**Hand-over after visit: machine that writes letters with a real pen, with sheet feeder**

The customer rents office machines to charities, estate agents and event firms. They want an automatic handwriting machine that takes sheets from a stack, writes on them with an ordinary pen and delivers them unattended. Units go out by van most weeks, to users with no training.

- Volume: 300 a year.
- Media: every size from 102 x 152 mm cards to A3 (297 x 420 mm, short edge leading). A full load is 210 A3 sheets of 100 g/m², 26 N.
- Writing to within 20 mm of every edge, at 150 mm/s. A stroke drawn twice must repeat within 0.3 mm.
- Pens: customers' own, 9 to 16 mm thick, up to 150 mm long and 30 g, held at a natural slant of about 20 degrees that can be adjusted.
- Size: at most 540 wide, 420 deep and 310 mm high, closed, without paper or power lead. It has to fit their shelves.
- Mass: at most 25 kg without paper.
- Supply: their stock adapter, 24 V, 144 W, with a 5.5 x 2.1 mm plug. Jobs arrive by Wi-Fi or USB.
- Users load paper, set its width, change pens and pull out a jammed sheet without tools.
- Their depot replaces worn feed parts with hand tools.
- Dry offices. It must survive van transport and being leaned on: allow 100 N from a hand on the structure over the paper.
- Safety to IEC 62368-1.

Our side: we are a small equipment maker with machining, sheet-metal work, printing, finishing, wiring and assembly in house. Regular suppliers do moulding, casting, forging, extrusion, rubber, springs, circuit boards and standard motion parts.

## Design

**What the brief comes down to**

Three cases size the machine. An A3 sheet must travel its full length inside a 420 mm deep body. A 102 mm card must be gripped as surely as A3. A 26 N stack must give up one sheet at a time. Rental adds rough handling and users who pull at paper.

**1. Move the paper, not a gantry**

A flat bed with a gantry needs 420 mm for the sheet and about 60 mm for beam and carriage: 480 mm, too deep before any feeder. So a roller moves the sheet front to back, and the pen moves only sideways. The body is 377 mm deep. A 9.5 mm pen stands 13 mm ahead of the nip, so the last 13 mm of a sheet stay blank, inside the 20 mm allowed. Thicker pens sit further forward in their holder: at 16 mm the blank strip grows to 18 mm. With the nip 3 mm further back it would be 21 mm.

**2. Lean the stack steeply**

A flat tray behind the machine would add 420 mm. At 65 degrees an A3 sheet covers 420 x cos 65 = 178 mm of depth. Sheets run down a 25 degree chute to the deck. From feed roller to nip is about 129 mm, so a 152 mm card is in the nip before the feeder lets go.

**3. One roller for every width**

Grit wheels would have to be moved to suit each width. Six rubber sleeves of 20 mm diameter, end to end on a 12 mm stainless shaft, cover 300 mm. Four sprung units with two wheels each press from above.

- Spring force is about 24 N at 18 mm from the pivot, with the wheels at 58 mm: 24 x 18/58 = 7.4 N per unit.
- The narrowest card lies under three wheels, about 11.2 N. At a friction of 0.6 that pulls 6.7 N, against about 3 N of drag from the separation pad.
- All four units bend the shaft by about a quarter of a millimetre. The roller stands 0.9 mm above the deck, so it stays proud.
- Its bearings sit in the side plates from outside, where their flanges hold it endways. A screw in the shaft's left end clamps one; a collar and the belt pulley hold the other between them.

**4. Separate, then let go**

Two springs swing the tray toward two fixed pickup rollers, so the top sheet meets them at any stack height. A third roller runs against a cork pad sprung with 3.8 N, which holds back the second sheet. Each roller has its own one-way clutch. When the nip, or a user, draws a sheet out, only the rollers touching it turn.

The sheet is drawn clear of the feeder before writing starts. Its tail then runs back under the chute, which leaves 7 mm above the deck.

**5. Drives with margin, because nothing measures position while writing**

Steppers run open loop, so a lost step spoils the page.

| Axis | Need | Available |
|---|---|---|
| Pen sideways | 0.5 kg x 5 m/s² = 2.5 N, plus a few newtons of friction | 60 N rated |
| Paper | 10 N x 10 mm = 0.1 N m | 0.8 N m rated at the roller |
| Feed | 10 N x 13 mm = 0.13 N m | 0.6 N m rated |
| Pen lift | 1.7 N spring + 0.7 N weight = 2.4 N | 4 N rated |

The first two share one 57 mm motor and one driver type. A 42 mm motor would also move the carriage; I accept the extra mass for margin and a common spare. A 20-tooth pulley moves the belt 40 mm a turn, 0.2 mm per full step. The paper moves 0.16 mm per full step through its 20:40 belt. The drivers subdivide both.

**6. A pen that rests on the paper**

A solenoid would drop the pen hard. A small stepper lifts it by a 15 mm crank and a slotted link. Once the tip touches, the slot lets it float under a light spring and its own weight, about 1.5 N in all. A V-groove and thumb screw take pens of 8 to 18 mm. The holder tilts from 15 to 25 degrees.

**7. A frame that takes handling**

Two 3 mm steel side plates are joined by two 20 x 60 aluminium profiles and a 20 x 40 beam. A 100 N hand at the middle of the beam bends it about 0.06 mm (438 mm span, I about 45,000 mm⁴). The 3 mm steel deck ties the base and carries the feeder. On the right the roller's slot parts it from the front rail, so a block on the side plate carries it there. The pen touches down 15 mm behind the front rail, where the deck is stiff.

**8. Electronics and cables**

Board and drivers hang under the deck, facing a plain bottom panel, so opening it disturbs no wire. The large drivers take 3 A. Lift and feed take at most 1.8 A and the logic about 0.1 A, which makes 4.9 A of the adapter's 6 A. A flat ribbon reaches the carriage in a rolling loop on a shelf. Cables pass through plates in grommets. A light-beam sensor behind the nip finds the sheet's edge.

**Making it, at 300 a year**

- Steel sheet, 2 and 3 mm: laser cut, bent at 2 mm inside radius, powder coated. No dedicated tooling. Pivot and bearing holes are reamed after bending where they must line up.
- Lid and carriage plate: the same route in aluminium, to save weight where it is lifted or moved.
- Rails and beam: stock profile, sawn and tapped. Slot nuts replace drilled holes.
- Belt clamp, crank, pen slide, spring seat and the deck's block: milled aluminium, for small accurate faces.
- Pen holder, width guide, pad carrier and housing: nylon powder printing, because their shapes would need moulds.
- Shafts, pins and roller hubs: turned. The feeder's shafts start as hardened ground stock, on which the clutches can grip.
- Roller sleeves: trued on an arbor, so that their wall is even.
- Bought: motors, drivers, rails, belts, pulleys, bearings, clutches, pinch wheels, hinges, handles and fasteners.

**Putting it together**

1. Left plate with its handle, rails, beam and slot nuts; then roller, deck, right plate and the deck's block.
2. Paper motor and belt, sideways motor, and the pinch beam with its four finished units.
3. Idler, rail, end stops and home switch; then the carriage, built on the bench, and its belt.
4. The feeder, built and adjusted on the bench, goes on with four screws.
5. Electronics, feet, bottom panel, side cover with its handle, and lid.

In service, two of the three feed rollers slide off free shaft ends after one clip each. The third sits inside its bracket, and its shaft must be drawn first.

**Check against the brief**

- Media sizes: width and path length met. Reliable separation and straight feeding of small cards and A3 are to be tested; the single feed roller pulls 34 mm off a card's centre and 63 mm off A3's.
- Stack of 210 sheets: met for room, missed for the support of A3. The latched tray leaves 30 mm for about 27 mm. Feeding from a full A3 stack is to be tested, as its middle lies above the tray's top edge. A pull-out support on the feeder's fixed sides must carry A3 past its middle; on the swinging tray, weight above the pivot would press the stack harder onto the pickup rollers. To be worked out: its slide, and a catch that holds it out. The pickup force with it is to be tested.
- Unattended delivery: missed. A finished sheet drops over the deck's front edge, 73 mm above the table, and nothing catches it or keeps the next sheet off its wet ink. A catch tray must be worked out, and a pause that lets the ink dry before the next sheet comes.
- Margins: met. The trailing edge keeps 13 mm blank with a 9.5 mm pen, and 18 mm with a 16 mm one. Sideways the tip travels 310 mm over A3's 297 mm, and tilting the pen shifts it by at most 10 mm. The nip stands this close because the sideways motor's bracket keeps the holder from moving back.
- Speed: designed for 170 mm/s; to be tested with full strokes.
- Repeatability of 0.3 mm: to be tested.
- Pens and slant: met for size and tilt. A 150 mm pen clears the closed lid: its top reaches about 228 mm, and the lid's doubler lies at 240 mm.
- Size: met, 496 x 385 x 278 mm over the folded handles, screw heads and the thumb screw on a 16 mm pen.
- Mass: 24.3 kg as drawn, within the 25 kg. The lid's new walls, the A3 support and the catch tray have 0.7 kg left; whether that is enough isn't shown, and their mass must be added up before release.
- Supply: met by the adapter, 4.9 A of 6 A. The board's 5 A fuse has only 0.1 A to spare, so its rating must be settled before release. Wi-Fi and USB are fitted.
- Use without tools: met for loading, width and pens by latch, thumb nut and thumb screw. The clutches let a whole sheet be pulled out forward; reaching a torn piece in the chute is to be tested.
- Depot repair: met with hand tools. The feeder's third roller is slow, and the pad's housing is screwed on from below, so the feeder must come off first. The drive roller's bearings are clamped to its shaft, as glue would tie it to both side plates. Once the right handle, side cover, belt, pulley and left end screw are off, the 20 mm roller draws out along the deck's slot and through the 22 mm seat in the right plate; its collar pushes the bearing out ahead of it. The pinch wheels must be lifted by hand as the new roller goes in.
- 100 N hand load: met at the beam, with 0.06 mm and about 5 N/mm² against a yield of at least 170 N/mm². The closed lid and the higher feeder, which a leaning hand meets first, are to be tested, and so is van transport.
- IEC 62368-1: missed. The feed belt is guarded and the supply fused, but there is no lid switch or emergency stop, and the carriage can push with 100 N at peak. This is the weakest point. A lid switch must cut the motors' supply, and the lid must close both ways by which fingers can now reach the carriage: in front down to a paper slot, clear of the thumb screw, and behind down to the feeder. To be worked out: a back that clears the feeder's sides as the lid swings, and a switch that bears the motors' current. The rest is to be tested.

Other trade-offs: an A3 tail reaches 78 mm behind the body while its top is written. The tray supports only the lower part of A3, so limp paper may curl; that stays open until the A3 support is drawn. The fully open lid needs about 400 mm free on the right. Without handles, 24 kg would be lifted by lid and tray, so each side has a folding one, 10 mm deep and screwed through to the side plate.

**Next, as the model below has none of these changes yet**

1. Draw the lid's new front and back and its switch; they protect people and hold up release.
2. Draw the A3 support; the brief needs it, so it holds up release too.
3. Draw the catch tray, for the same reason.

design.py (build123d, millimetres) builds the pieces and their assembly, and ends with product, the parts list, where each made piece names the folder of its shop programs. Its other words: bodies: what moves as one, the first standing still; joins: how the copies of a body hold; joints: a tree, each at 0 in the pose drawn; stops: copies that meet at the end of a range; loops: pins that close a linkage; couples: gears, screws, belts and cables; followers: pushed along until they touch; springs: their two ends; cables: drawn only; order: each copy with the way it comes from, and how far; show: about six seconds of the product at work; in_place: wound, tied or threaded where it sits; carries: the load of its use; yearly: how many are made in a year; spec: the ratings, loads, sizes and flows of such a product; drives: what moves each axis; tools: tool points with their payload. Part 1 of 4:

FILE: design.py
"""Automatic handwriting machine with sheet feeder.

A stack leans in the sprung rear tray. Pickup rollers push one sheet down a chute to the drive roller, which
moves it back and forth (Y) under a pen that travels on a belt-driven carriage (X) and is lifted by a crank (Z).
x runs right from the left outer face, y back from the front face, z up from the table.
"""

import math

from build123d import *


UP, DOWN, LEFT, RIGHT, FRONT, BACK = (0, 0, 1), (0, 0, -1), (-1, 0, 0), (1, 0, 0), (0, -1, 0), (0, 1, 0)


def polar(centre, radius, angle):
    return centre[0] + radius * math.cos(math.radians(angle)), centre[1] + radius * math.sin(math.radians(angle))


def pattern(centre, across, along=None):
    """The four corners of a hole pattern."""
    return [(centre[0] + i * across / 2, centre[1] + j * (along or across) / 2) for i in (-1, 1) for j in (-1, 1)]


def pitch_d(teeth):
    """Pitch diameter of a GT2 pulley."""
    return BELT_PITCH * teeth / math.pi


def pulley_r(teeth):
    return pitch_d(teeth) / 2 - 0.254


def centres(belt, small, large):
    """Centre distance of two GT2 pulleys in an endless belt of that length."""
    straight = (belt - small - large) / 4
    return straight + math.sqrt(straight**2 - (pitch_d(large) - pitch_d(small)) ** 2 / 8)


# ---- Stock and fasteners
PLATE, SHEET, LID_T = 3, 2, 1.5
BEND_R = 2
PLATE_BEND, SHEET_BEND = BEND_R + PLATE, BEND_R + SHEET  # outer radii
CLEAR = {2: 2.4, 3: 3.4, 4: 4.5, 5: 5.5}
PITCH = {2: 0.4, 3: 0.5, 4: 0.7, 5: 0.8}
CSK_HEAD = 2.24  # ISO 10642, times the thread
PRESS = 0.04  # a bush is this much over its reamed seat
CLINCH_HOLE, STANDOFF_HOLE = 6.4, {3: 4.2, 6: 8.7}  # of a clinch nut M5, and of clinch standoffs
PIVOT_D, PIVOT_THREAD, PIVOT_HEAD = 5, 5, (9, 3.5)  # shoulder screws with an M4 thread

# ---- Frame
WIDTH, DEPTH, HEIGHT, FOOT_H = 476, 377, 235, 10
TOP_Z = FOOT_H + HEIGHT
SPAN = 438  # between the side plates
RIGHT_X = PLATE + SPAN
HOUSING_X = RIGHT_X + PLATE
BODY_DEPTH = 275
TAIL_Z = 130  # where the side plates slope down to the rear deck
PROFILE, RAIL_CELLS, BEAM_CELLS = 20, 3, 2  # 20-series profile, slot 6
CORE_D, END_TAP = 4.2, 12
RAIL_TOP = FOOT_H + PROFILE * RAIL_CELLS
RAIL_YS = (PROFILE / 2, DEPTH - PROFILE / 2)
BEAM_Y, BEAM_TOP = 110, 200  # X beam
BEAM_BACK, BEAM_SLOT_Z = BEAM_Y + PROFILE / 2, BEAM_TOP - PROFILE / 2
FRAME_SCREWS = [(y, z) for y in RAIL_YS for z in (FOOT_H + PROFILE / 2, RAIL_TOP - PROFILE / 2)]
FRAME_SCREWS += [(BEAM_Y, BEAM_SLOT_Z), (BEAM_Y, BEAM_SLOT_Z - PROFILE)]
FRONT_PLATE_W, FRONT_PLATE_TOP, FRONT_PLATE_R = 59, 194, 13
LEDGE_W, LEDGE_Y = 21, 22  # top flange of the left plate; it starts behind the deck's screw
DECK_Z = RAIL_TOP + PLATE
DECK_GAP, TAB_PLAY = 0.6, 1.6
DECK_SCREWS = [(x, y) for x in (10, 434) for y in RAIL_YS]
DECK_MID_SCREWS = [(PLATE + SPAN / 2, y) for y in RAIL_YS]
FEET = [(x, y) for x in (16, 428) for y in RAIL_YS]
FOOT_D, FOOT_FLOOR = 18, 3
PANEL_Z = FOOT_H - SHEET  # bottom panel
PANEL_SCREWS = [(PLATE + SPAN / 2 + k * 170, y) for k in (-1, 0, 1) for y in RAIL_YS]
SPACER_L = 30
COVER_X = HOUSING_X + SPACER_L
COVER_SCREWS = [(16, 228), (264, 233), (36, 24), (262, 24)]
BELT_WINDOW = (55, 85, 162, 186)  # y and z, in the right plate
TIE_HOLE = (49, 166)
DECK_REST = (67, 61)  # screw of the block that carries the deck on the right
HANDLE, HANDLE_SIZE, HANDLE_HOLES, HANDLE_T = (182, 162), (130, 44), (80, 26), 2
HANDLE_SCREWS = pattern(HANDLE, *HANDLE_HOLES)

# ---- Lid
LID_W, LID_DEPTH, SKIRT_H, LID_LIP = 440, 206, 47, 18
DOUBLER_W, DOUBLER_INSET = 80, (2, 4)  # under the hinges
HINGE_X, HINGE_YS = (LID_W + RIGHT_X) / 2, (27, 173)
LEAF_W, LEAF_L, LEAF_T, KNUCKLE_D = 20, 30, 5, 8
LEAF_HOLES = [(10, -6.5), (10, 6.5)]
HINGE_Z = TOP_Z + LEAF_T
LID_HINGE_SCREWS = [(HINGE_X - u, y + v) for y in HINGE_YS for u, v in LEAF_HOLES]
FRAME_HINGE_SCREWS = [(HINGE_X + u, y + v) for y in HINGE_YS for u, v in LEAF_HOLES]
MAGNET, MAGNET_D, MAGNET_H = (11, 96), 12, 5
LEDGE_Z = TOP_Z - LID_T - MAGNET_H

# ---- Paper
DATUM_X = 398  # the right edge of all media
A4_W, A4_L, A3_W, CARD_W = 210, 297, 297, 102
PAPER_T, SHEET_TAIL_Y, STACK_H = 0.2, 110, 20

# ---- Y axis: drive roller
NIP_Y, ROLLER_D, ROLLER_PROUD = 48, 20, 0.9  # the pinch wheels bend the shaft by 0.3
ROLLER_Z = DECK_Z + ROLLER_PROUD - ROLLER_D / 2
PAPER_Z = DECK_Z + ROLLER_PROUD + PAPER_T
SLEEVE_X, SLEEVE_L, SLEEVES, SLEEVE_BORE = 96, 50, 6, 12.05  # the bore leaves room for the glue
ROLLER_SLOT = (92, 430, 18)  # from, to, width; it runs into the collar's window, so that the roller draws out on the right
BEARING_BORE, BEARING_D, BEARING_W, BEARING_FLANGE = 10, 22, 6, 1.5  # F6900ZZ
SHAFT_D, JOURNAL_D = 12, BEARING_BORE - 0.02  # the rings slide on
BEARING_SEAT = BEARING_D - 0.01  # K7
SHAFT_X = -BEARING_FLANGE  # the bearings' flanges lie outside the side plates
SHAFT_TAP, SHAFT_GAP = 10, 0.3  # the journal ends short of its ring, so that the end screw's washer clamps the ring
SHAFT_L, LONG_JOURNAL, SHAFT_FLAT = 469, 40, 20
FLAT = 0.5  # depth of the flats for set screws
END_CHAMFER, NECK_CHAMFER = 0.5, 0.3
COLLAR_D, COLLAR_W = 18, 8
COLLAR_X = HOUSING_X + BEARING_FLANGE - BEARING_W - COLLAR_W
COLLAR_WINDOW = (427, 22)  # from x, width
TAPE, TAPE_T = (87, 407, 28, 38), 0.15
NEMA23, NEMA23_HOLES, NEMA23_PILOT, NEMA23_L, NEMA23_SHAFT, NEMA23_FLANGE = 56.4, 47.14, 38.1, 51, 24, 5
NEMA17, NEMA17_HOLES, NEMA17_L, NEMA17_SHAFT = 42, 31, 40, 22
NEMA14, NEMA14_HOLES, NEMA14_L, NEMA14_SHAFT = 35, 26, 28, 14
SMALL_PILOT = 22
BELT_PITCH, PINION, ROLLER_TEETH, FEED_TEETH = 2, 20, 40, 60
WIDE_BELT, NARROW_BELT, BELT_T = 9, 6, 0.65
PULLEY_HUB, PULLEY_FACE, PULLEY_FLANGE, PULLEY_BOSS = 7.5, {WIDE_BELT: 11, NARROW_BELT: 7}, 1.5, 14
Y_BELT, TENSION = 200, 3  # belt length, and the travel of the slots that tension a belt
Y_MOTOR_Z = (FOOT_H + RAIL_TOP) / 2
Y_MOTOR = (NIP_Y + math.sqrt(centres(Y_BELT, PINION, ROLLER_TEETH) ** 2 - (ROLLER_Z - Y_MOTOR_Z) ** 2), Y_MOTOR_Z)
Y_PULLEY_X = HOUSING_X + 2.5

# ---- Pinch beam and its four units
PINCH_X0, PINCH_X1, PINCH_FACE_Y, PINCH_TOP_Z = 71, 438, 75, 123
LEG_W, TAB_W = 20, 16
NOTCH_Z, TONGUE_Z = 94, 81
PINCH_PITCH = 76
PINCH_XS = [137 + k * PINCH_PITCH for k in range(4)]
PINCH_SCREW_X, PINCH_SCREW_Z = 23, 105
PINCH_SCREWS = [(x + side * PINCH_SCREW_X, PINCH_SCREW_Z) for x in PINCH_XS for side in (-1, 1)]
TONGUE_XS = [PINCH_XS[0] + PINCH_PITCH / 2, PINCH_XS[2] + PINCH_PITCH / 2]
TAB_XS = [PINCH_X0 + LEG_W / 2, PINCH_X1 - LEG_W / 2]
UPRIGHT_SCREWS = [(x, BEAM_SLOT_Z) for x in (90, 255, 420)]
WHEEL_D, WHEEL_W, WHEEL_GAP, PIN_D = 16, 11, 13, 4
AXLE_Z = PAPER_Z + WHEEL_D / 2
ARM_W, ARM_TOP, ARM_CHEEK, ARM_WEB = 42, 10, 5, (9, 47)  # about the axle
PIVOT_Y, PINCH_SPRING_Y = 106, 88
PINCH_BRACKET_W, PINCH_BRACKET_TOP = 34.6, 116.5
RETAINER_L, RETAINER_HOLE = 25, 6.5  # shoulder screw through each spring: its head stops the arm 2 below the roller's top
PIN_FIT_D, PIN_L, PIN_CHAMFER, PIN_GROOVE = 3.95, 47, 0.3, (1.1, 3.2, 0.65)  # groove: from the end, diameter, width
SPACER_D, SPACER_BORE = 6, 4.1
PINCH_SPRING = dict(wire=0.9, outer=9, active_coils=7, free_length=35, fitted_length=PINCH_BRACKET_TOP - PLATE - AXLE_Z - ARM_TOP)  # 7.4 N at the nip
SENSOR = (TONGUE_XS[1], 100)  # through-beam paper sensor
SENSOR_SIZE, SENSOR_HOLES = (12, 19, 3.5), [(-4, 6), (4, 6)]  # E3T-FT
SENSOR_SHELF_Z = 104
SENSOR_BRACKET_SCREWS = [(279, 144), (310, 144)]

# ---- X axis
X_MOTOR, X_MOTOR_Z = (36, 70), 152
X_BRACKET_SCREWS = [(X_MOTOR[1] + side * 18, 172) for side in (-1, 1)]
X_BELT, X_BELT_Z = 890, 168
X_PULLEY_Z = X_BELT_Z - PULLEY_HUB - 1
IDLER = (X_MOTOR[0] + centres(X_BELT, PINION, PINION), X_MOTOR[1])
IDLER_Z, IDLER_L = X_BELT_Z - 3, 15  # its inner sleeve
IDLER_WASHER, IDLER_SLOT = 1, (-3, 2)  # the bolt's travel about its place with a taut belt
IDLER_BRACKET_Z = IDLER_Z + IDLER_L + IDLER_WASHER
IDLER_BRACKET_SCREWS = [(IDLER[1] + side * 10, 202) for side in (-1, 1)]
CARRIAGE_X, X_RANGE = 167, (-76, 234)
BLOCK12_L, BLOCK12_W, BLOCK12_H, BLOCK12_HOLES = 45, 27, 13, 20  # MGN12H
RAIL12_W, RAIL12_H, RAIL12_PITCH, RAIL12_FLOOR = 12, 8, 25, 3.5
RAIL12_X = CARRIAGE_X + X_RANGE[0] - BLOCK12_L / 2
RAIL12_L = X_RANGE[1] - X_RANGE[0] + BLOCK12_L
RAIL12_HOLES = [15 + k * RAIL12_PITCH for k in range(14)]
RAIL12_SCREWS = [RAIL12_X + RAIL12_HOLES[k] for k in (0, 2, 5, 7, 9, 11, 13)]
STOP_L, STOP_H, BUMPER_T = 14, 12, 3  # end stops, each with a rubber pad on its face
STOP_XS = (RAIL12_X - BUMPER_T - STOP_L / 2, RAIL12_X + RAIL12_L + BUMPER_T + STOP_L / 2)
SWITCH_SIZE, LEVER_PIVOT, LEVER_L, LEVER_W = (10, 20, 6.4), (9.4, -8.5), 17, 3.6  # home switch SS-5GL
SWITCH_HOLES = [(2.9, side * 4.75) for side in (-1, 1)]
LEVER_FREE, LEVER_HOME = 18, 5  # degrees off the case; the carriage's rear edge wipes past the lever, and can't strike the case
SWITCH_SHELF_Z = 211
SWITCH_BRACKET_SCREWS = [(x, BEAM_SLOT_Z) for x in (43, 58)]

# ---- Carriage; x from its middle
CARRIAGE_Y, CARRIAGE_BEND_R = 55, 4
CARRIAGE_BACK, CARRIAGE_TOP = CARRIAGE_Y + PLATE, BEAM_TOP + BLOCK12_H
CARRIAGE_LEFT, CARRIAGE_RIGHT, CARRIAGE_END, CARRIAGE_CORNER = -20, 30, 148, 2
LEVER_TIP = polar(LEVER_PIVOT, LEVER_L, 90 - LEVER_HOME)
SWITCH_X, SWITCH_Y = CARRIAGE_X + X_RANGE[0] + CARRIAGE_LEFT + CARRIAGE_CORNER + LEVER_TIP[1], CARRIAGE_END + LEVER_TIP[0]
SWITCH_SCREWS = [(SWITCH_X - v, SWITCH_Y - u) for u, v in SWITCH_HOLES]
LIFT_MOTOR = (15, 149)
ANCHOR_HALF, ANCHOR_FOOT, ANCHOR_Z, ANCHOR_TOP = 42.5, 8.5, 163, 190
BELT_BACK_Y = X_MOTOR[1] - pulley_r(PINION) - BELT_T
JAW_Y, JAW_W, JAW_Z, JAW_H = BELT_BACK_Y + BELT_T, 8, X_BELT_Z - 0.5, 10
JAW_TEETH = math.ceil(2 * ANCHOR_HALF / BELT_PITCH)  # a groove for every tooth along the jaw
JAW_GROOVE = (1.2, 0.8)  # wide, deep
JAW_SCREWS = [(side * 38.5, JAW_Y + JAW_W / 2) for side in (-1, 1)]
ANCHOR_SCREWS = [(x, 185) for x in (-4, 24)]
RIBBON_HOLE = (-8, 86)
CARRIAGE_CLIP = (20, 143)

# ---- Z axis: pen lift
PEN_Y, PEN_TIP, PEN_TILT, TILT_RANGE = 35, (10, 81), 19, (-6, 4)
PEN_D, PEN_GRIP_L, PEN_L = 9.5, 83, 145
PEN_DROP = PEN_TIP[1] - DECK_Z - TAPE_T
RAIL7_X, RAIL7_Z, RAIL7_L, RAIL7_W, RAIL7_H, RAIL7_FLOOR = -16, 119, 85, 7, 4.8, 2.5
RAIL7_HOLES = [5 + k * 15 for k in range(6)]
RAIL7_SCREWS = [(RAIL7_X, RAIL7_Z + RAIL7_HOLES[k]) for k in (0, 1, 4, 5)]
BLOCK7_L, BLOCK7_W, BLOCK7_H, BLOCK7_Z = 30.8, 17, 8, 163.5  # MGN7H
BLOCK7_SCREWS = pattern((RAIL7_X, BLOCK7_Z), 12, 13)
KEEPER = (RAIL7_X, RAIL7_Z - 4)  # screw that keeps the block on its rail
SLIDE_FALL, KEEPER_HEAD_D = 9, 5.5
SLIDE_STOP = (RAIL7_X + 7, BLOCK7_Z - BLOCK7_L / 2 - SLIDE_FALL - KEEPER_HEAD_D / 2)  # screw whose head stops the block when no pen is in
SLIDE_T, SLIDE_TOP, SLIDE_BORE, SLIDE_BORE_D = 4, 199, 2, 4.2
SLIDE_BACK = CARRIAGE_Y - BLOCK7_H
SLIDE_Y = SLIDE_BACK - SLIDE_T
HOLDER_PIVOT, HOLDER_LOCK = (9.5, 84), (13, 111)  # across and along the pen, from its tip
HOLDER_FACE, HOLDER_BACK = 2, SLIDE_Y - PEN_Y  # behind the pen's axis
RELIEF_EDGE, RELIEF_S, RELIEF_DEPTH = -4.5, 80, 3  # rebate in the holder's back that passes over the X motor's bracket
THUMB_S, COLLAR_FRONT, COLLAR_T, COLLAR_H, THUMB_L, INSERT_L = 40, -25, 9.5, 12, 25, 5.7
BACKING_T, BACKING_S, COLLAR_ROOT_R = 4, 56, 3  # the holder's back is thicker where the thumb screw wedges the pen into the groove


def on_holder(point):
    """A point of the tilted pen holder, in the carriage's x and z."""
    return polar(polar(PEN_TIP, point[0], PEN_TILT), point[1], PEN_TILT + 90)


TILT_PIVOT, TILT_LOCK = on_holder(HOLDER_PIVOT), on_holder(HOLDER_LOCK)
CRANK_R, CRANK_ANGLE, LINK_L, LINK_ANGLE, LINK_FLOAT = 15, 158, 19, 70, 3
CRANK_Y, CRANK_HUB_D, CRANK_HUB_L, CRANK_ARM_T, CRANK_BORE = 49.5, 13, 6, 4, 5
CRANK_PIN = polar(LIFT_MOTOR, CRANK_R, CRANK_ANGLE)
WING_PIN = polar(CRANK_PIN, LINK_L, LINK_ANGLE)
LINK_T, LINK_W = 2, 6.5
SHOULDER_D, SHOULDER_L, SHOULDER_THREAD = 3, 2.5, 3.8  # the link's M2 shoulder screws
PEN_SPRING_X, PEN_SPRING_Z, SPIGOT_W, SPIGOT_H = 0, 180, 3.2, 5
SPRING_BLOCK = (-9, 21, 39.5, SLIDE_TOP + 0.5, 8)  # x from, x to, front y, bottom z, height
SPRING_POCKET, SPRING_BLOCK_TAP = (8, 4.5), 7
SPRING_BLOCK_SCREWS = [(x, SPRING_BLOCK[3] + SPRING_BLOCK[4] / 2) for x in (9, 17)]
PEN_SPRING = dict(wire=0.45, outer=7.5, active_coils=10, free_length=39, fitted_length=SPRING_BLOCK[3] + SPRING_POCKET[1] - PEN_SPRING_Z)

# ---- Feeder
# The stack stands on the chute's sill, and the sprung tray holds its top sheet against the pickup rollers, whatever its height.
# The feed motor stops when the sheet has reached the nip. The drive roller then draws it right out of the feeder, whose rollers
# freewheel one by one; only then does writing start, and the sheet's tail runs back along the deck, under the chute.
CHEEK_X0, CHEEK_X1 = 33, 413  # their inner faces
TRAY_FOOT, TRAY_ANGLE, CHUTE_ANGLE, SILL_ANGLE = (223.5, 125), 65, 25, -15
TRAY = Pos(0, *TRAY_FOOT) * Rot(TRAY_ANGLE, 0, 0)  # y up the tray, z out of its face
CHUTE = Pos(0, *TRAY_FOOT) * Rot(CHUTE_ANGLE, 0, 0)
END_PLAY, PIVOT_L, LATCH_PIN_L = 0.25, 4, 8
TRAY_X0, TRAY_X1 = CHEEK_X0 - PLATE - END_PLAY + PIVOT_L, CHEEK_X1 + PLATE + END_PLAY - PIVOT_L
TRAY_START, TRAY_L, TRAY_LIP, TRAY_FLANGE, TRAY_FLANGE_START = -13, 165, 7, 16, 40
STACK_LEAN = TRAY_LIP / (TRAY_L - SHEET - TRAY_START)  # the stack lies on the tray's lower edge and on its lip
TRAY_PIVOT, LATCH_PIN, LATCH_PIVOT = (155, -10), (60, -10), (60, -45)  # on the tray
PIVOT_HOLE = PIVOT_D + 0.2  # the tray's pivot screws stand on bent flanges, and need room to lean
LATCH_SLOT, LATCH_NOTCH = PIVOT_HOLE + 0.6, 4
CHUTE_L, CHUTE_FLANGE, CHUTE_SCREWS = 100, 16, [(-68, -10.5), (-38, -10.5)]
SILL_L, SILL_H = 34, STACK_H - 3.5  # the top 3.5 of the stack stand beyond the sill's crest, and fan out down the chute
CREST_Y = -SILL_H / math.sin(math.radians(TRAY_ANGLE - CHUTE_ANGLE))
FEED_D, FEED_SEAT_D, FEED_RING_W, FEED_HUB_L, FEED_HUB_D = 26, 20, 14, 22, 22
FEED_SHAFT_D, FEED_RING_BORE, HUB_COLLAR, HUB_LIP_D = 8, 19, 7, 21.4
CLUTCH_D, FEED_HUB_BORE = 12, 11.95  # roller clutch HFL0822, as long as the hub
FEED_ON_CHUTE = (-55, FEED_D / 2 + 0.6)
FEED_AXIS = polar(polar(TRAY_FOOT, FEED_ON_CHUTE[0], CHUTE_ANGLE), FEED_ON_CHUTE[1], CHUTE_ANGLE + 90)
FEED_ON_TRAY = polar(polar((0, 0), FEED_ON_CHUTE[0], CHUTE_ANGLE - TRAY_ANGLE), FEED_ON_CHUTE[1], CHUTE_ANGLE - TRAY_ANGLE + 90)
PICKUP_BELT, FEED_BELT = 126, 280
PICKUP_L = centres(PICKUP_BELT, PINION, PINION)
HEAD_ANGLE = TRAY_ANGLE - math.degrees(math.asin((FEED_ON_TRAY[1] - STACK_H - FEED_D / 2) / PICKUP_L))
HEAD = Pos(0, *FEED_AXIS) * Rot(HEAD_ANGLE, 0, 0)  # the roller bracket: y toward the pickup shaft, z away from the paper
PICKUP_AXIS, PICKUP_ON_TRAY = polar(FEED_AXIS, PICKUP_L, HEAD_ANGLE), polar(FEED_ON_TRAY, PICKUP_L, HEAD_ANGLE - TRAY_ANGLE)


def tray_swing(gap):
    """By how many degrees the tray has swung back when its face is that far from the pickup rollers."""
    along, out = TRAY_PIVOT[0] - PICKUP_ON_TRAY[0], PICKUP_ON_TRAY[1] - TRAY_PIVOT[1]
    return math.degrees(math.asin((gap + FEED_D / 2 - TRAY_PIVOT[1]) / math.hypot(along, out)) - math.atan2(out, along))


TRAY_EMPTY, TRAY_LATCHED, TRAY_BACK = tray_swing(0), tray_swing(30), tray_swing(31.5)  # a full stack is 27
HEAD_X, HEAD_BOSS, HEAD_WEB_Z, HEAD_SCREWS = 328, 10, 19, [(15, -2), (28, -2)]
BUSH_D, BUSH_L, BUSH_FLANGE, BUSH_FLANGE_D, BUSH_BORE = 10, 5.5, 1, 15, 8.06  # polymer bush GFM-0810-05; its bore is 8 E10 once it is pressed in
FEED_HUB_X = HEAD_X - BUSH_FLANGE - END_PLAY  # the collars' ends, of the two rollers on the shafts' free ends
INNER_HUB_X = 395
ARM_PULLEY_X, FEED_PULLEY_X = HEAD_X - BUSH_FLANGE + BUSH_L + END_PLAY, CHEEK_X1 + NEMA17_SHAFT
FEED_SHAFT_X, FEED_GROOVE = 301, (6, 0.75)  # groove for an E-clip DIN 6799 6: diameter, width
FEED_SHAFT_L, PICKUP_SHAFT_L = FEED_PULLEY_X - FEED_SHAFT_X, CHEEK_X1 + BUSH_FLANGE + 1 - FEED_SHAFT_X
FEED_GROOVES = [FEED_HUB_X - FEED_HUB_L - END_PLAY - FEED_GROOVE[1] - FEED_SHAFT_X]  # from the shaft's left end
PICKUP_GROOVES = FEED_GROOVES + [x - FEED_SHAFT_X for x in (INNER_HUB_X - FEED_HUB_L - END_PLAY - FEED_GROOVE[1], INNER_HUB_X + END_PLAY)]
PICKUP_FLATS = [(ARM_PULLEY_X - FEED_SHAFT_X, ARM_PULLEY_X - FEED_SHAFT_X + 8)]
FEED_FLATS = PICKUP_FLATS + [(FEED_SHAFT_L - 8, FEED_SHAFT_L)]
BRIDGE_Y, BRIDGE_Z, BRIDGE_W, BRIDGE_FLANGE = 85, -27, 24, 17  # behind the tray
BRIDGE_SCREWS = [(BRIDGE_Y + side * 6, BRIDGE_Z - 11) for side in (-1, 1)]
TRAY_SPRINGS = [(x, BRIDGE_Y) for x in (243, 363)]
TRAY_SPRING = dict(wire=1, outer=14, active_coils=11, free_length=52, fitted_length=-SHEET - BRIDGE_Z)  # 3 to 6 N on the pickup rollers, from the last sheet to a full stack
FUNNEL_AT, FUNNEL_ANGLE, FUNNEL_LIP_ANGLE = (112, DECK_Z + 2.6 + SHEET_BEND), 30, -20  # the centre of its bend, 2.6 over the deck
FUNNEL = Pos(0, *FUNNEL_AT) * Rot(FUNNEL_ANGLE, 0, 0)
FUNNEL_L, FUNNEL_SHORT_L, FUNNEL_FLANGE, FUNNEL_SCREWS = 80, 52, (22, 50, 12), [(30, 6), (44, 6)]  # flange: from, to, high
FINGER_XS, FINGER_W, FINGER_L = [PINCH_XS[0] + (k - 0.5) * PINCH_PITCH for k in range(5)], 20, 7  # between the pinch units
FEED_MOTOR = (FEED_AXIS[0] + centres(FEED_BELT, PINION, FEED_TEETH), FEED_AXIS[1])
CHEEK_FOOT, CHEEK_YS, CHEEK_RIM = 22, (126, 297), (-19, TRAY_LIP)  # rim: behind and before the tray's face
CHEEK_SCREW_X, CHEEK_SCREW_YS = 15, (134, 289)  # from the cheek's inner face
CHEEK_SCREWS = [(x, y) for x in (CHEEK_X0 - CHEEK_SCREW_X, CHEEK_X1 + CHEEK_SCREW_X) for y in CHEEK_SCREW_YS]
GUARD_X, GUARD_W, GUARD_YS, GUARD_ZS = CHEEK_X1 + PLATE, 22, (142, 283), (80, 142)
GUARD_SCREWS = [(y, GUARD_ZS[1] + 9) for y in (176, 220)]
PAD_X = FEED_HUB_X - HUB_COLLAR - FEED_RING_W / 2
PAD_Y, PAD_W, PAD_L, PAD_T, PAD_SLOPE = -53, 18, 20, 2, 6  # on the chute
PAD_CARRIER_Z, PAD_FLOOR_Z, PAD_TRAVEL, PAD_PLAY, PAD_EAR = -12, -14.5, 2.5, 0.3, 3
PAD_SCREWS = [(PAD_X + side * 19, PAD_Y) for side in (-1, 1)]
PAD_SPRING = dict(wire=0.5, outer=7, active_coils=6, free_length=20, fitted_length=10)  # 3.8 N
FENCE_H, FENCE_YS, FENCE_FOOT = 30, (20, 100), 17
FENCE_STUDS = [(DATUM_X - 10.5, y) for y in (38, 88)]
GUIDE_X, GUIDE_Y, GUIDE_BOLTS, GUIDE_SLOT_W = DATUM_X - A4_W - 0.3, 50, (13, 48), 4.5  # bolts: from the guide's face
GUIDE_L, GUIDE_T, GUIDE_FOOT, GUIDE_SEAT = 70, 3, (58, 24, 5), 3  # foot: long, wide, thick
GUIDE_WASHER = 0.8  # nylon; the near bolt's lock nut is run up until it just touches, the far bolt's thumb nut clamps
GUIDE_RANGE = (A4_W - A3_W, A4_W - CARD_W)

# ---- Electrics
# Board and drivers hang under the deck, so that every socket, button and trimmer faces the bottom panel, which carries nothing.
BOARD_W, BOARD_D, BOARD_T, BOARD_POST_L = 130, 100, 1.6, 10
BOARD = Pos(5, 230, DECK_Z - BOARD_POST_L) * Rot(180, 0, 0)
BOARD_HOLES = [(x, y) for x in (5, BOARD_W / 2, BOARD_W - 5) for y in (5, BOARD_D - 5)]
BOARD_POSTS = [tuple((BOARD * Pos(p)).position)[:2] for p in BOARD_HOLES]
BOARD_R, USB_Y = 2, 22
PLUGS = {"supply": (20, 90), "x power": (120, 62), "y power": (120, 80), "x step": (122, 22), "y step": (122, 40), "home": (28, 8), "lift": (81, 8),
         "emitter": (39, 8), "receiver": (52, 8), "feed": (89, 92), "aerial": (42, 53)}  # on the board
DRIVERS, DRIVER_SIZE, DRIVER_HOLES, DRIVER_BASE = [(250, 150), (250, 280)], (118, 75.5, 34), [(-56, 0), (56, 0)], 3  # DM542
DRIVER_STUDS = [(x + u, y + v) for x, y in DRIVERS for u, v in DRIVER_HOLES]
JACK, POWER_SWITCH, AERIAL = (256, 42), (292, 42), (332, 42)
TERMINAL, TERMINAL_SIZE, TERMINAL_HOLES = (50, 34), (32, 10, 7), [(-12.5, 0), (12.5, 0)]
TERMINAL_SCREWS = [(TERMINAL[0] + u, TERMINAL[1] + v) for u, v in TERMINAL_HOLES]
GROMMET_HOLE, GROMMET_BORE = 14, 10
DECK_GROMMETS = [(16, 32), (50, 112), (420, 325)]  # all beside the paper's way
PLATE_GROMMETS = [(112, 104), (185, 52)]
CLIP_REACH, RIBBON_T = 10, 1  # from a clip's screw to the ribbon's middle
RIBBON_Y = CARRIAGE_CLIP[1] - CLIP_REACH
SHELF_XS, SHELF_Z = (76, 264), 165  # the ribbon's loop rolls on a shelf behind the pinch beam
SHELF_SCREWS = [(x, SHELF_Z - 9) for x in (SHELF_XS[0] + 14, SHELF_XS[1] - 14)]
SHELF_CLIP = (SHELF_XS[1] - 8, CARRIAGE_CLIP[1])


# ---- Sketch helpers
def holes(places, d):
    with Locations(*places):
        Circle(d / 2, mode=Mode.SUBTRACT)


def slots(places, d, travel, angle=0):
    with Locations(*places):
        SlotCenterToCenter(travel, d, rotation=angle, mode=Mode.SUBTRACT)


def outline(*corners, mode=Mode.ADD):
    """A polygon of corners (u, v), or (u, v, radius) where they are rounded."""
    face = Face(Wire.make_polygon([c[:2] for c in corners]))
    for c in corners:
        if len(c) > 2 and c[2]:
            face = face.fillet_2d(c[2], [face.vertices().sort_by_distance(c[:2])[0]])
    add(face if face.normal_at().Z > 0 else -face, mode=mode)


def panel(u0, u1, v0, v1, r=0, mode=Mode.ADD):
    """A rectangle between two limits each way; r is one corner radius, or four from the lower left."""
    a, b, c, d = r if isinstance(r, tuple) else (r,) * 4
    outline((u0, v0, a), (u1, v0, b), (u1, v1, c), (u0, v1, d), mode=mode)


def bend(centre, one, other, t, r=BEND_R):
    """The section of a bend about centre, between two faces that look toward one and other."""
    c, a, b = Vector(centre), Vector(one), Vector(other)
    arcs = [Edge.make_three_point_arc(c + a * k, c + (a + b).normalized() * k, c + b * k) for k in (r, r + t)]
    return Face(Wire([*arcs, *(Edge.make_line(c + v * r, c + v * (r + t)) for v in (a, b))]))


def front(y):
    """The sketch plane across x and z at that y; it looks forward."""
    return Plane.XZ.offset(-y)


def side(x):
    """The sketch plane across y and z at that x; it looks to the right."""
    return Plane.YZ.offset(x)


def level(z):
    return Plane.XY.offset(z)


def at(point, way=UP, x=None):
    """The place of a piece whose z axis points that way."""
    return Plane(origin=point, x_dir=x or (BACK if abs(way[0]) > 0.9 else RIGHT), z_dir=way).location


def yz(frame, point):
    """A point of a tilted piece of the feeder in the machine's y and z."""
    p = (frame * Pos(0, *point)).position
    return p.Y, p.Z


def turned(*corners):
    """A round solid about z from its half section (r, z)."""
    with BuildPart() as part:
        with BuildSketch(Plane.XZ):
            outline(*corners)
        revolve(axis=Axis.Z)
    return part.part


CHEEK_HOLES = [yz(frame, p) for frame, places in ((CHUTE, CHUTE_SCREWS), (TRAY, BRIDGE_SCREWS), (FUNNEL, FUNNEL_SCREWS)) for p in places]
HEAD_HOLES = [yz(HEAD, p) for p in HEAD_SCREWS]


# ---- Frame
def make_profile(cells):
    """20-series profile with slots of 6, along x from 0; the outer cores are tapped M5 at both ends."""
    cores = [(0, (k - (cells - 1) / 2) * PROFILE) for k in range(cells)]
    half = [(3.1, 11), (3.1, 8.2), (5.5, 8.2), (5.5, 6.6), (2.8, 3.9)]
    void = [(2.8, -6.1), (6.2, -2.7), (8.2, -2.7), (8.2, 2.7), (6.2, 2.7), (2.8, 6.1)]
    with BuildPart() as part:
        with BuildSketch(Plane.YZ):
            RectangleRounded(PROFILE, PROFILE * cells, 1.5)
            mouths = [Pos(c) * Rot(0, 0, a) for c in cores for a in (90, -90)] + [Pos(cores[-1]), Pos(cores[0]) * Rot(0, 0, 180)]
            with Locations(*mouths):
                outline(*half, *[(-u, v) for u, v in half[::-1]], mode=Mode.SUBTRACT)
            with Locations(*[(0, v + PROFILE / 2) for _, v in cores[:-1]]):
                outline(*void, *[(-u, v) for u, v in void[::-1]], mode=Mode.SUBTRACT)
            holes(cores, CORE_D)
        extrude(amount=SPAN)
        for x in (0, SPAN - END_TAP):
            with BuildSketch(side(x)):
                with Locations(cores[0], cores[-1]):
                    Circle(2.5)
            extrude(amount=END_TAP, mode=Mode.SUBTRACT)
    return part.part


def make_base_rail():
    return make_profile(RAIL_CELLS)


def make_x_beam():
    return make_profile(BEAM_CELLS)


def side_outline(y0, top):
    """The web of a side plate: full height under the lid, low along the rear deck."""
    outline((y0, FOOT_H), (DEPTH, FOOT_H, 2), (DEPTH, DECK_Z + 4, 6), (BODY_DEPTH, TAIL_Z, 10), (BODY_DEPTH, top), (y0, top))
    holes(FRAME_SCREWS, CLEAR[5])
    holes([(NIP_Y, ROLLER_Z)], BEARING_SEAT)
    holes(HANDLE_SCREWS, CLEAR[4])


def make_left_plate():
    """Left side plate; its front flange hides the X motor, its top flange takes the lid's magnet."""
    edge, behind_skirt, top = BEND_R, LID_T + 1.5, LEDGE_Z - PLATE_BEND
    with BuildPart() as part:
        with BuildSketch(side(0)):
            side_outline(edge, top)
            panel(edge, behind_skirt, FRONT_PLATE_TOP + 2, top, mode=Mode.SUBTRACT)
            holes(X_BRACKET_SCREWS, 3)
            holes([JACK], 8.2)
            holes([AERIAL], 6.6)
            with Locations(POWER_SWITCH):
                Rectangle(19.2, 12.9, mode=Mode.SUBTRACT)
            with Locations(yz(BOARD, (USB_Y, BOARD_T + 5.5))):
                RectangleRounded(17, 15, 2, mode=Mode.SUBTRACT)
            slots([(135 + 10 * k, 46) for k in range(6)], 4, 22, 90)  # vents
        extrude(amount=PLATE)
        extrude(bend((PLATE_BEND, edge, RAIL_TOP), LEFT, FRONT, PLATE), amount=FRONT_PLATE_TOP - RAIL_TOP, dir=UP)
        with BuildSketch(front(0)):
            panel(PLATE_BEND, FRONT_PLATE_W, RAIL_TOP, FRONT_PLATE_TOP, (0, 0, FRONT_PLATE_R, 0))
        extrude(amount=PLATE)
        extrude(bend((PLATE_BEND, LEDGE_Y, top), LEFT, UP, PLATE), amount=BODY_DEPTH - LEDGE_Y, dir=BACK)
        with BuildSketch(level(LEDGE_Z - PLATE)):
            panel(PLATE_BEND, LEDGE_W, LEDGE_Y, BODY_DEPTH, (0, 4, 4, 0))
            x, y = CHEEK_SCREWS[0]
            panel(x - 6, LEDGE_W + 1, y - 7, y + 7, (5, 0, 0, 5), mode=Mode.SUBTRACT)  # lets a driver reach the feeder's screw
        extrude(amount=PLATE)
    return part.part


def make_right_plate():
    """Right side plate; its flanges are the front and top of the housing. x from its inner face."""
    top, width, relief = TOP_Z - PLATE_BEND, WIDTH - RIGHT_X, 1.5
    with BuildPart() as part:
        with BuildSketch(side(0)):
            side_outline(PLATE_BEND, top)
            outline((PLATE_BEND, top - relief), (PLATE_BEND + relief, top), (PLATE_BEND, top), mode=Mode.SUBTRACT)  # corner relief
            panel(*BELT_WINDOW, 1.5, mode=Mode.SUBTRACT)
            holes([TIE_HOLE], CLEAR[3])
            holes([DECK_REST], CLEAR[4])
            holes(COVER_SCREWS, CLEAR[4])
            holes(IDLER_BRACKET_SCREWS, 3)
            holes(PLATE_GROMMETS, GROMMET_HOLE)
            slots([Y_MOTOR], NEMA23_PILOT + 0.4, TENSION)
            slots(pattern(Y_MOTOR, NEMA23_HOLES), CLEAR[5], TENSION)
        extrude(amount=PLATE)
        extrude(bend((PLATE_BEND, PLATE_BEND, FOOT_H), LEFT, FRONT, PLATE), amount=top - relief - FOOT_H, dir=UP)
        with BuildSketch(front(PLATE)):
            panel(PLATE_BEND, width, FOOT_H, TOP_Z - PLATE - DECK_GAP)
        extrude(amount=PLATE)
        extrude(bend((PLATE_BEND, PLATE_BEND + relief, top), LEFT, UP, PLATE), amount=BODY_DEPTH - PLATE_BEND - relief, dir=BACK)
        with BuildSketch(level(TOP_Z - PLATE)):
            panel(PLATE_BEND, width, 0, BODY_DEPTH)
            holes([(x - RIGHT_X, y) for x, y in FRAME_HINGE_SCREWS], CLINCH_HOLE)
        extrude(amount=PLATE)
    return part.part


def make_side_cover():
    """Shuts the housing on the right and behind. x from its inner face"""
    top, back = TOP_Z - PLATE - DECK_GAP, BODY_DEPTH - SHEET_BEND
    with BuildPart() as part:
        with BuildSketch(side(0)):
            panel(PLATE + DECK_GAP, back, FOOT_H, top)
            holes(HANDLE_SCREWS, CLEAR[4])
            holes(COVER_SCREWS, CLEAR[4])
        extrude(amount=SHEET)
        extrude(bend((-BEND_R, back, FOOT_H), RIGHT, BACK, SHEET), amount=top - FOOT_H, dir=UP)
        with BuildSketch(front(BODY_DEPTH)):
            panel(DECK_GAP - SPACER_L, -BEND_R, FOOT_H, top, (1, 0, 0, 3))
        extrude(amount=SHEET)
    return part.part


def countersinks(places, z, size):
    with Locations(*[(x, y, z) for x, y in places]):
        CounterSinkHole(CLEAR[size] / 2, CSK_HEAD * size / 2, counter_sink_angle=90)


def make_deck():
    """The platen: the paper lies on it, and the drive roller rises through its slot."""
    x0, x1, (slot0, slot1, slot_w), (window_x, window_w) = PLATE + DECK_GAP, RIGHT_X - DECK_GAP, ROLLER_SLOT, COLLAR_WINDOW
    near, far, notch = NIP_Y - window_w / 2, NIP_Y + window_w / 2, PLATE + BEARING_FLANGE + 2
    with BuildPart() as part:
        with BuildSketch():
            outline((x0, 0, 3), (x1, 0), (x1, near), (window_x, near, 1.5), (window_x, far, 1.5), (x1, far), (x1, DEPTH, 2),
                    (x0, DEPTH, 2), (x0, far), (notch, far, 1.5), (notch, near, 1.5), (x0, near))
            panel(slot0, slot1, NIP_Y - slot_w / 2, NIP_Y + slot_w / 2, 1, mode=Mode.SUBTRACT)
            with Locations(*[(x, PINCH_FACE_Y + PLATE / 2) for x in TAB_XS]):
                Rectangle(TAB_W + TAB_PLAY, PLATE + TAB_PLAY, mode=Mode.SUBTRACT)
            holes(DECK_GROMMETS, GROMMET_HOLE)
            holes([SENSOR], 3.5)
            holes(CHEEK_SCREWS + TERMINAL_SCREWS, 3)
            holes([(SENSOR[0] + u, SENSOR[1] + v) for u, v in SENSOR_HOLES], 2)
            holes(BOARD_POSTS, STANDOFF_HOLE[3])
            holes(DRIVER_STUDS, 4)
        extrude(amount=PLATE)
        countersinks(DECK_SCREWS, PLATE, 4)
        countersinks(DECK_MID_SCREWS, PLATE, 3)
    return part.part


def make_deck_rest():
    """Carries the deck where the roller's slot parts it from the front rail; x from the right plate's inner face"""
    y, z = DECK_REST
    with BuildPart() as part:
        with BuildSketch(side(-14)):
            panel(y - 6, y + 6, z - 9, RAIL_TOP)
            holes([DECK_REST], 4)
        extrude(amount=14)
    return part.part


def make_bottom_panel():
    """Comes off by its own screws, past the feet"""
    (x0, y0), (x1, y1), notch = FEET[0], FEET[-1], FOOT_D / 2 + 2
    left, right, near, far = PLATE + 0.5, RIGHT_X - 0.5, 3, DEPTH - 3
    with BuildPart() as part:
        with BuildSketch():
            outline((x0 + notch, near, 3), (x1 - notch, near, 3), (x1 - notch, y0 + notch, 6), (right, y0 + notch, 3), (right, y1 - notch, 3), (x1 - notch, y1 - notch, 6),
                    (x1 - notch, far, 3), (x0 + notch, far, 3), (x0 + notch, y1 - notch, 6), (left, y1 - notch, 3), (left, y0 + notch, 3), (x0 + notch, y0 + notch, 6))
            holes(PANEL_SCREWS, CLEAR[3])
            slots([(200 + 12 * k, 205) for k in range(9)] + [(340 + 12 * k, 120) for k in range(4)], 4, 24, 90)
        extrude(amount=SHEET)
    return part.part


def make_lid():
    """z from its top face."""
    r = 2 * LID_T
    with BuildPart() as part:
        with BuildSketch(level(-LID_T)):
            panel(0, LID_W, r, LID_DEPTH - r)
            holes(LID_HINGE_SCREWS, CLEAR[5])
            holes([MAGNET], CLEAR[4])
        extrude(amount=LID_T)
        extrude(bend((0, r, -r), UP, FRONT, LID_T, LID_T), amount=LID_W, dir=RIGHT)
        with BuildSketch(front(LID_T)):
            panel(0, LID_W, -SKIRT_H, -r, (1, 1, 0, 0))
        extrude(amount=LID_T)
        lip = LEDGE_W + 3  # the rear lip stops short of the ledge
        extrude(bend((lip, LID_DEPTH - r, -r), UP, BACK, LID_T, LID_T), amount=LID_W - lip, dir=RIGHT)
        with BuildSketch(front(LID_DEPTH)):
            panel(lip, LID_W, -LID_LIP, -r, (2, 2, 0, 0))
        extrude(amount=LID_T)
    return part.part


def make_lid_doubler():
    """Carries the hinges' nuts, and leads the open lid's weight from skirt and lip into them"""
    dx, dy = DOUBLER_INSET
    with BuildPart() as part:
        with BuildSketch():
            panel(LID_W - dx - DOUBLER_W, LID_W - dx, dy, LID_DEPTH - dy, (6, 2, 2, 6))
            holes(LID_HINGE_SCREWS, CLINCH_HOLE)
        extrude(amount=PLATE)
    return part.part


# ---- Y axis
def shaft_flat(z0, z1, d):
    """A flat for set screws on a shaft along z; it looks toward +x."""
    with Locations((d / 2 - FLAT, 0, z0)):
        Box(2, d, z1 - z0, align=(Align.MIN, Align.CENTER, Align.MIN), mode=Mode.SUBTRACT)


def make_drive_shaft():
    """Along z from its left end; both journals take bearings of bore 10."""
    r, j, c, e, neck = SHAFT_D / 2, JOURNAL_D / 2, END_CHAMFER, NECK_CHAMFER, SHAFT_L - LONG_JOURNAL
    with BuildPart() as part:
        add(turned((0, SHAFT_TAP), (2, SHAFT_TAP), (2, SHAFT_GAP), (j - c, SHAFT_GAP), (j, SHAFT_GAP + c), (j, BEARING_W), (r - e, BEARING_W), (r, BEARING_W + e), (r, neck - e), (r - e, neck),
                   (j, neck), (j, SHAFT_L - c), (j - c, SHAFT_L), (0, SHAFT_L)))
        shaft_flat(SHAFT_L - SHAFT_FLAT, SHAFT_L, JOURNAL_D)
    return part.part


def tube(outer, bore, length):
    with BuildPart() as part:
        with BuildSketch():
            Circle(outer / 2)
            Circle(bore / 2, mode=Mode.SUBTRACT)
        extrude(amount=length)
    return part.part


def make_roller_sleeve():
    return tube(ROLLER_D, SLEEVE_BORE, SLEEVE_L)


# ---- Pinch beam
def make_pinch_beam():
    """Its legs stand on the deck, each with a tab in a slot; it is screwed to the back of the X beam."""
    knee, heel, tongue = PINCH_TOP_Z - PLATE_BEND, PINCH_TOP_Z + BEND_R, PINCH_PITCH / 2 - PINCH_SCREW_X - 0.5
    with BuildPart() as part:
        with BuildSketch(front(PINCH_FACE_Y + PLATE)):
            panel(PINCH_X0, PINCH_X1, NOTCH_Z, knee)
            for x in TAB_XS:
                panel(x - LEG_W / 2, x + LEG_W / 2, DECK_Z, NOTCH_Z)
                panel(x - TAB_W / 2, x + TAB_W / 2, RAIL_TOP + 0.2, DECK_Z, (1, 1, 0, 0))
            for x in TONGUE_XS:
                panel(x - tongue, x + tongue, TONGUE_Z, NOTCH_Z)
            holes(PINCH_SCREWS, CLEAR[3])
        extrude(amount=PLATE)
        extrude(bend((PINCH_X0, PINCH_FACE_Y + PLATE_BEND, knee), FRONT, UP, PLATE), amount=PINCH_X1 - PINCH_X0, dir=RIGHT)
        with BuildSketch(level(PINCH_TOP_Z - PLATE)):
            panel(PINCH_X0, PINCH_X1, PINCH_FACE_Y + PLATE_BEND, BEAM_BACK - BEND_R)
        extrude(amount=PLATE)
        extrude(bend((PINCH_X0, BEAM_BACK - BEND_R, heel), DOWN, BACK, PLATE), amount=PINCH_X1 - PINCH_X0, dir=RIGHT)
        with BuildSketch(front(BEAM_BACK + PLATE)):
            panel(PINCH_X0, PINCH_X1, heel, BEAM_TOP - 1, (0, 0, 3, 3))
            slots(UPRIGHT_SCREWS, CLEAR[4], 2, 90)
            holes(SENSOR_BRACKET_SCREWS + SHELF_SCREWS, 3)
        extrude(amount=PLATE)
    return part.part


def make_pinch_bracket():
    """Behind the beam's face: seats the spring and carries the arm's pivot"""
    face, knee, half = PINCH_FACE_Y + PLATE, PINCH_BRACKET_TOP - PLATE_BEND, PINCH_BRACKET_W / 2
    web, leg = half - PLATE_BEND, ARM_CHEEK
    with BuildPart() as part:
        with BuildSketch(level(PINCH_BRACKET_TOP - PLATE)):
            panel(-web, web, face + PLATE_BEND, PIVOT_Y + leg)
            holes([(0, PINCH_SPRING_Y)], 4)
        extrude(amount=PLATE)
        extrude(bend((-web, face + PLATE_BEND, knee), UP, FRONT, PLATE), amount=2 * web, dir=RIGHT)
        with BuildSketch(front(face + PLATE)):
            panel(-PINCH_SCREW_X - 5, PINCH_SCREW_X + 5, PINCH_SCREW_Z - 6, knee, 2)
            holes([(-PINCH_SCREW_X, PINCH_SCREW_Z), (PINCH_SCREW_X, PINCH_SCREW_Z)], 3)
        extrude(amount=PLATE)
        for way, x in ((LEFT, -half), (RIGHT, half - PLATE)):
            extrude(bend((way[0] * web, PIVOT_Y - leg - 4, knee), UP, way, PLATE), amount=2 * leg + 4, dir=BACK)
            with BuildSketch(side(x)):
                panel(PIVOT_Y - leg - 4, PIVOT_Y + leg, AXLE_Z - leg, knee, (4, 4, 0, 0))
                holes([(PIVOT_Y, AXLE_Z)], PIN_D)
            extrude(amount=PLATE)
    return part.part


def make_pinch_arm():
    """A channel about the wheels' axle, which lies on x."""
    half, (y0, y1), pivot = ARM_W / 2, ARM_WEB, PIVOT_Y - NIP_Y
    with BuildPart() as part:
        with BuildSketch(level(ARM_TOP - PLATE)):
            panel(PLATE_BEND - half, half - PLATE_BEND, y0, y1)
            holes([(0, PINCH_SPRING_Y - NIP_Y)], RETAINER_HOLE)
        extrude(amount=PLATE)
        for way, x in ((LEFT, -half), (RIGHT, half - PLATE)):
            extrude(bend((way[0] * (half - PLATE_BEND), y0, ARM_CHEEK), UP, way, PLATE), amount=y1 - y0, dir=BACK)
            with BuildSketch(side(x)):
                with Locations((pivot / 2, 0)):
                    SlotCenterToCenter(pivot, 2 * ARM_CHEEK)
                holes([(0, 0), (pivot, 0)], PIN_D)
            extrude(amount=PLATE)
    return part.part


def make_pinch_pin():
    """Axle and pivot of a pinch arm; along z from 0, with a groove at each end for an E-clip DIN 6799 3.2."""
    r, c, (start, root, width) = PIN_FIT_D / 2, PIN_CHAMFER, PIN_GROOVE
    end = [(0, 0), (r - c, 0), (r, c), (r, start), (root / 2, start), (root / 2, start + width), (r, start + width)]
    return turned(*end, *[(u, PIN_L - z) for u, z in end[::-1]])


def make_wheel_spacer():
    return tube(SPACER_D, SPACER_BORE, WHEEL_GAP)

def make_sensor_bracket():
    """Hangs behind the pinch beam and holds the receiver over the paper"""
    face, x, knee = BEAM_BACK + PLATE, SENSOR[0], SENSOR_SHELF_Z + PLATE_BEND
    (left, z), half = SENSOR_BRACKET_SCREWS[0], 8
    with BuildPart() as part:
        with BuildSketch(front(face + PLATE)):
            outline((x - half, knee), (x + half, knee), (x + half, z + 7, 3), (left - 7, z + 7, 3), (left - 7, z - 7, 3), (x - half, z - 7, 4))
            holes(SENSOR_BRACKET_SCREWS, CLEAR[3])
        extrude(amount=PLATE)
        extrude(bend((x - half, face - BEND_R, knee), BACK, DOWN, PLATE), amount=2 * half, dir=RIGHT)
        with BuildSketch(level(SENSOR_SHELF_Z)):
            panel(x - half, x + half, SENSOR[1] - 12, face - BEND_R, (3, 3, 0, 0))
            holes([(x + u, SENSOR[1] + v) for u, v in SENSOR_HOLES], 2)
        extrude(amount=PLATE)
    return part.part


def make_ribbon_shelf():
    """Carries the lower run of the carriage's ribbon, flat under its upper run"""
    (x0, x1), face, knee = SHELF_XS, BEAM_BACK + PLATE, SHELF_Z - SHEET_BEND
    with BuildPart() as part:
        with BuildSketch(front(face + SHEET)):
            panel(x0, x1, SHELF_SCREWS[0][1] - 6, knee, (3, 3, 0, 0))
            holes(SHELF_SCREWS, CLEAR[3])
        extrude(amount=SHEET)
        extrude(bend((x0, face + SHEET_BEND, knee), FRONT, UP, SHEET), amount=x1 - x0, dir=RIGHT)
        with BuildSketch(level(SHELF_Z - SHEET)):
            panel(x0, x1, face + SHEET_BEND, SHELF_CLIP[1] + 5, (0, 0, 3, 3))
            holes([SHELF_CLIP], 3)
        extrude(amount=SHEET)
    return part.part


# ---- X axis
def make_motor_bracket():
    """The X motor hangs under it; it has the NEMA 23 holes and pilot."""
    (x, y), half, heel = X_MOTOR, NEMA23 / 2 + 0.3, X_MOTOR_Z + PLATE_BEND
    with BuildPart() as part:
        with BuildSketch(level(X_MOTOR_Z)):
            panel(PLATE + PLATE_BEND, x + half, y - half, y + half, (0, 1, 1, 0))
            holes([X_MOTOR], NEMA23_PILOT + 0.4)
            holes(pattern(X_MOTOR, NEMA23_HOLES), CLEAR[5])
        extrude(amount=PLATE)
        extrude(bend((PLATE + PLATE_BEND, y - half, heel), DOWN, LEFT, PLATE), amount=2 * half, dir=BACK)
        with BuildSketch(side(PLATE)):
            panel(y - half, y + half, heel, X_BRACKET_SCREWS[0][1] + 9, (0, 0, 4, 4))
            holes(X_BRACKET_SCREWS, CLEAR[3])
        extrude(amount=PLATE)
    return part.part


def make_idler_bracket():
    """In the housing; the idler's bolt slides in its slot to tension the belt"""
    (x, y), half, heel = IDLER, 17, IDLER_BRACKET_Z + PLATE_BEND
    with BuildPart() as part:
        with BuildSketch(level(IDLER_BRACKET_Z)):
            panel(HOUSING_X + PLATE_BEND, x + 10, y - half, y + half, (0, 6, 6, 0))
            slots([(x + sum(IDLER_SLOT) / 2, y)], CLEAR[5], IDLER_SLOT[1] - IDLER_SLOT[0])
        extrude(amount=PLATE)
        extrude(bend((HOUSING_X + PLATE_BEND, y - half, heel), DOWN, LEFT, PLATE), amount=2 * half, dir=BACK)
        with BuildSketch(side(HOUSING_X)):
            panel(y - half, y + half, heel, IDLER_BRACKET_SCREWS[0][1] + 8, (0, 0, 4, 4))
            holes(IDLER_BRACKET_SCREWS, CLEAR[3])
        extrude(amount=PLATE)
    return part.part


def make_switch_bracket():
    """Behind the X beam; the home switch lies on its shelf"""
    x0, x1, knee = SWITCH_BRACKET_SCREWS[0][0] - 8, SWITCH_BRACKET_SCREWS[1][0] + 8, SWITCH_SHELF_Z - PLATE_BEND
    with BuildPart() as part:
        with BuildSketch(front(BEAM_BACK + PLATE)):
            panel(x0, x1, BEAM_SLOT_Z - 8, knee, (3, 3, 0, 0))
            holes(SWITCH_BRACKET_SCREWS, CLEAR[4])
        extrude(amount=PLATE)
        extrude(bend((x0, BEAM_BACK + PLATE_BEND, knee), FRONT, UP, PLATE), amount=x1 - x0, dir=RIGHT)
        with BuildSketch(level(SWITCH_SHELF_Z - PLATE)):
            root, near, far, end = BEAM_BACK + PLATE_BEND, CARRIAGE_END - 1, SWITCH_Y + 2, SWITCH_X + 11
            outline((x0, root), (x1, root), (x1, near, 3), (end, near, 2), (end, far, 2), (x0 + 15, far, 5), (x0, near - 3, 5))
            holes(SWITCH_SCREWS, 2)
        extrude(amount=PLATE)
    return part.part


def make_end_stop():
    """On the X beam, about its screw; the rail's block meets the pad on its face squarely"""
    with BuildPart() as part:
        with BuildSketch():
            Rectangle(STOP_L, PROFILE)
        extrude(amount=STOP_H)
        countersinks([(0, 0)], STOP_H, 4)
    return part.part


# ---- Carriage and pen
def make_carriage_plate():
    """Hangs from the MGN12H block; carries the NEMA 14 lift motor and the pen's rail."""
    left, right, knee, (mx, mz) = CARRIAGE_LEFT, CARRIAGE_RIGHT, CARRIAGE_TOP - CARRIAGE_BEND_R, LIFT_MOTOR
    ear, low, high, edge = 37, 166, 171, mx + 19
    with BuildPart() as part:
        with BuildSketch(front(CARRIAGE_BACK)):
            outline((left, 109, 2), (24, 109, 2), (24, 131), (edge, 131, 1), (edge, low), (ear, low), (ear, high), (right, high), (right, knee),
                    (left, knee), (left, high), (-ear, high), (-ear, low), (left, low))
            holes([LIFT_MOTOR], SMALL_PILOT + 0.6)
            holes([(mx - 11, mz - 2)], 8)
            holes(pattern(LIFT_MOTOR, NEMA14_HOLES) + ANCHOR_SCREWS + SPRING_BLOCK_SCREWS, CLEAR[3])
            holes(RAIL7_SCREWS, 2)
            holes([KEEPER, SLIDE_STOP], 3)
        extrude(amount=PLATE)
        extrude(bend((left, CARRIAGE_BACK + CARRIAGE_BEND_R, knee), FRONT, UP, PLATE, CARRIAGE_BEND_R), amount=right - left, dir=RIGHT)
        with BuildSketch(level(CARRIAGE_TOP)):
            panel(left, right, CARRIAGE_BACK + CARRIAGE_BEND_R, CARRIAGE_END, (0, 0, 3, CARRIAGE_CORNER))
            holes(pattern((0, BEAM_Y), BLOCK12_HOLES), CLEAR[3])
            holes([RIBBON_HOLE], GROMMET_HOLE)
            holes([CARRIAGE_CLIP], 3)
        extrude(amount=PLATE)
    return part.part


def make_belt_anchor():
    """Backs the belt behind the carriage plate; its two feet carry the jaw."""
    with BuildPart() as part:
        with BuildSketch(front(CARRIAGE_BACK)):
            foot, arch = ANCHOR_HALF - ANCHOR_FOOT, JAW_Z + 2.5
            outline((-ANCHOR_HALF, ANCHOR_Z), (-foot, ANCHOR_Z), (-foot, arch, 2.5), (foot, arch, 2.5), (foot, ANCHOR_Z), (ANCHOR_HALF, ANCHOR_Z),
                    (ANCHOR_HALF, JAW_Z + JAW_H), (CARRIAGE_RIGHT, ANCHOR_TOP, 4), (-CARRIAGE_RIGHT, ANCHOR_TOP, 4), (-ANCHOR_HALF, JAW_Z + JAW_H))
            holes(ANCHOR_SCREWS, 3)
        extrude(amount=CARRIAGE_BACK - JAW_Y - JAW_W)
        with BuildSketch(front(BELT_BACK_Y)):
            panel(-ANCHOR_HALF, ANCHOR_HALF, JAW_Z, ANCHOR_TOP)
        extrude(amount=-JAW_W - BELT_T, mode=Mode.SUBTRACT)
        with BuildSketch(level(ANCHOR_Z)):
            with Locations(*JAW_SCREWS):
                Circle(1.5)
        extrude(amount=JAW_Z - ANCHOR_Z, mode=Mode.SUBTRACT)
    return part.part


def make_belt_jaw():
    """Its grooves take the teeth of the GT2 belt. About the middle of its lower front edge"""
    with BuildPart() as part:
        with BuildSketch():
            panel(-ANCHOR_HALF, ANCHOR_HALF, 0, JAW_W)
            with Locations((0, 0)), GridLocations(BELT_PITCH, 1, JAW_TEETH, 1):
                Rectangle(JAW_GROOVE[0], 2 * JAW_GROOVE[1], mode=Mode.SUBTRACT)
            holes([(x, y - JAW_Y) for x, y in JAW_SCREWS], CLEAR[3])
        extrude(amount=JAW_H)
    return part.part
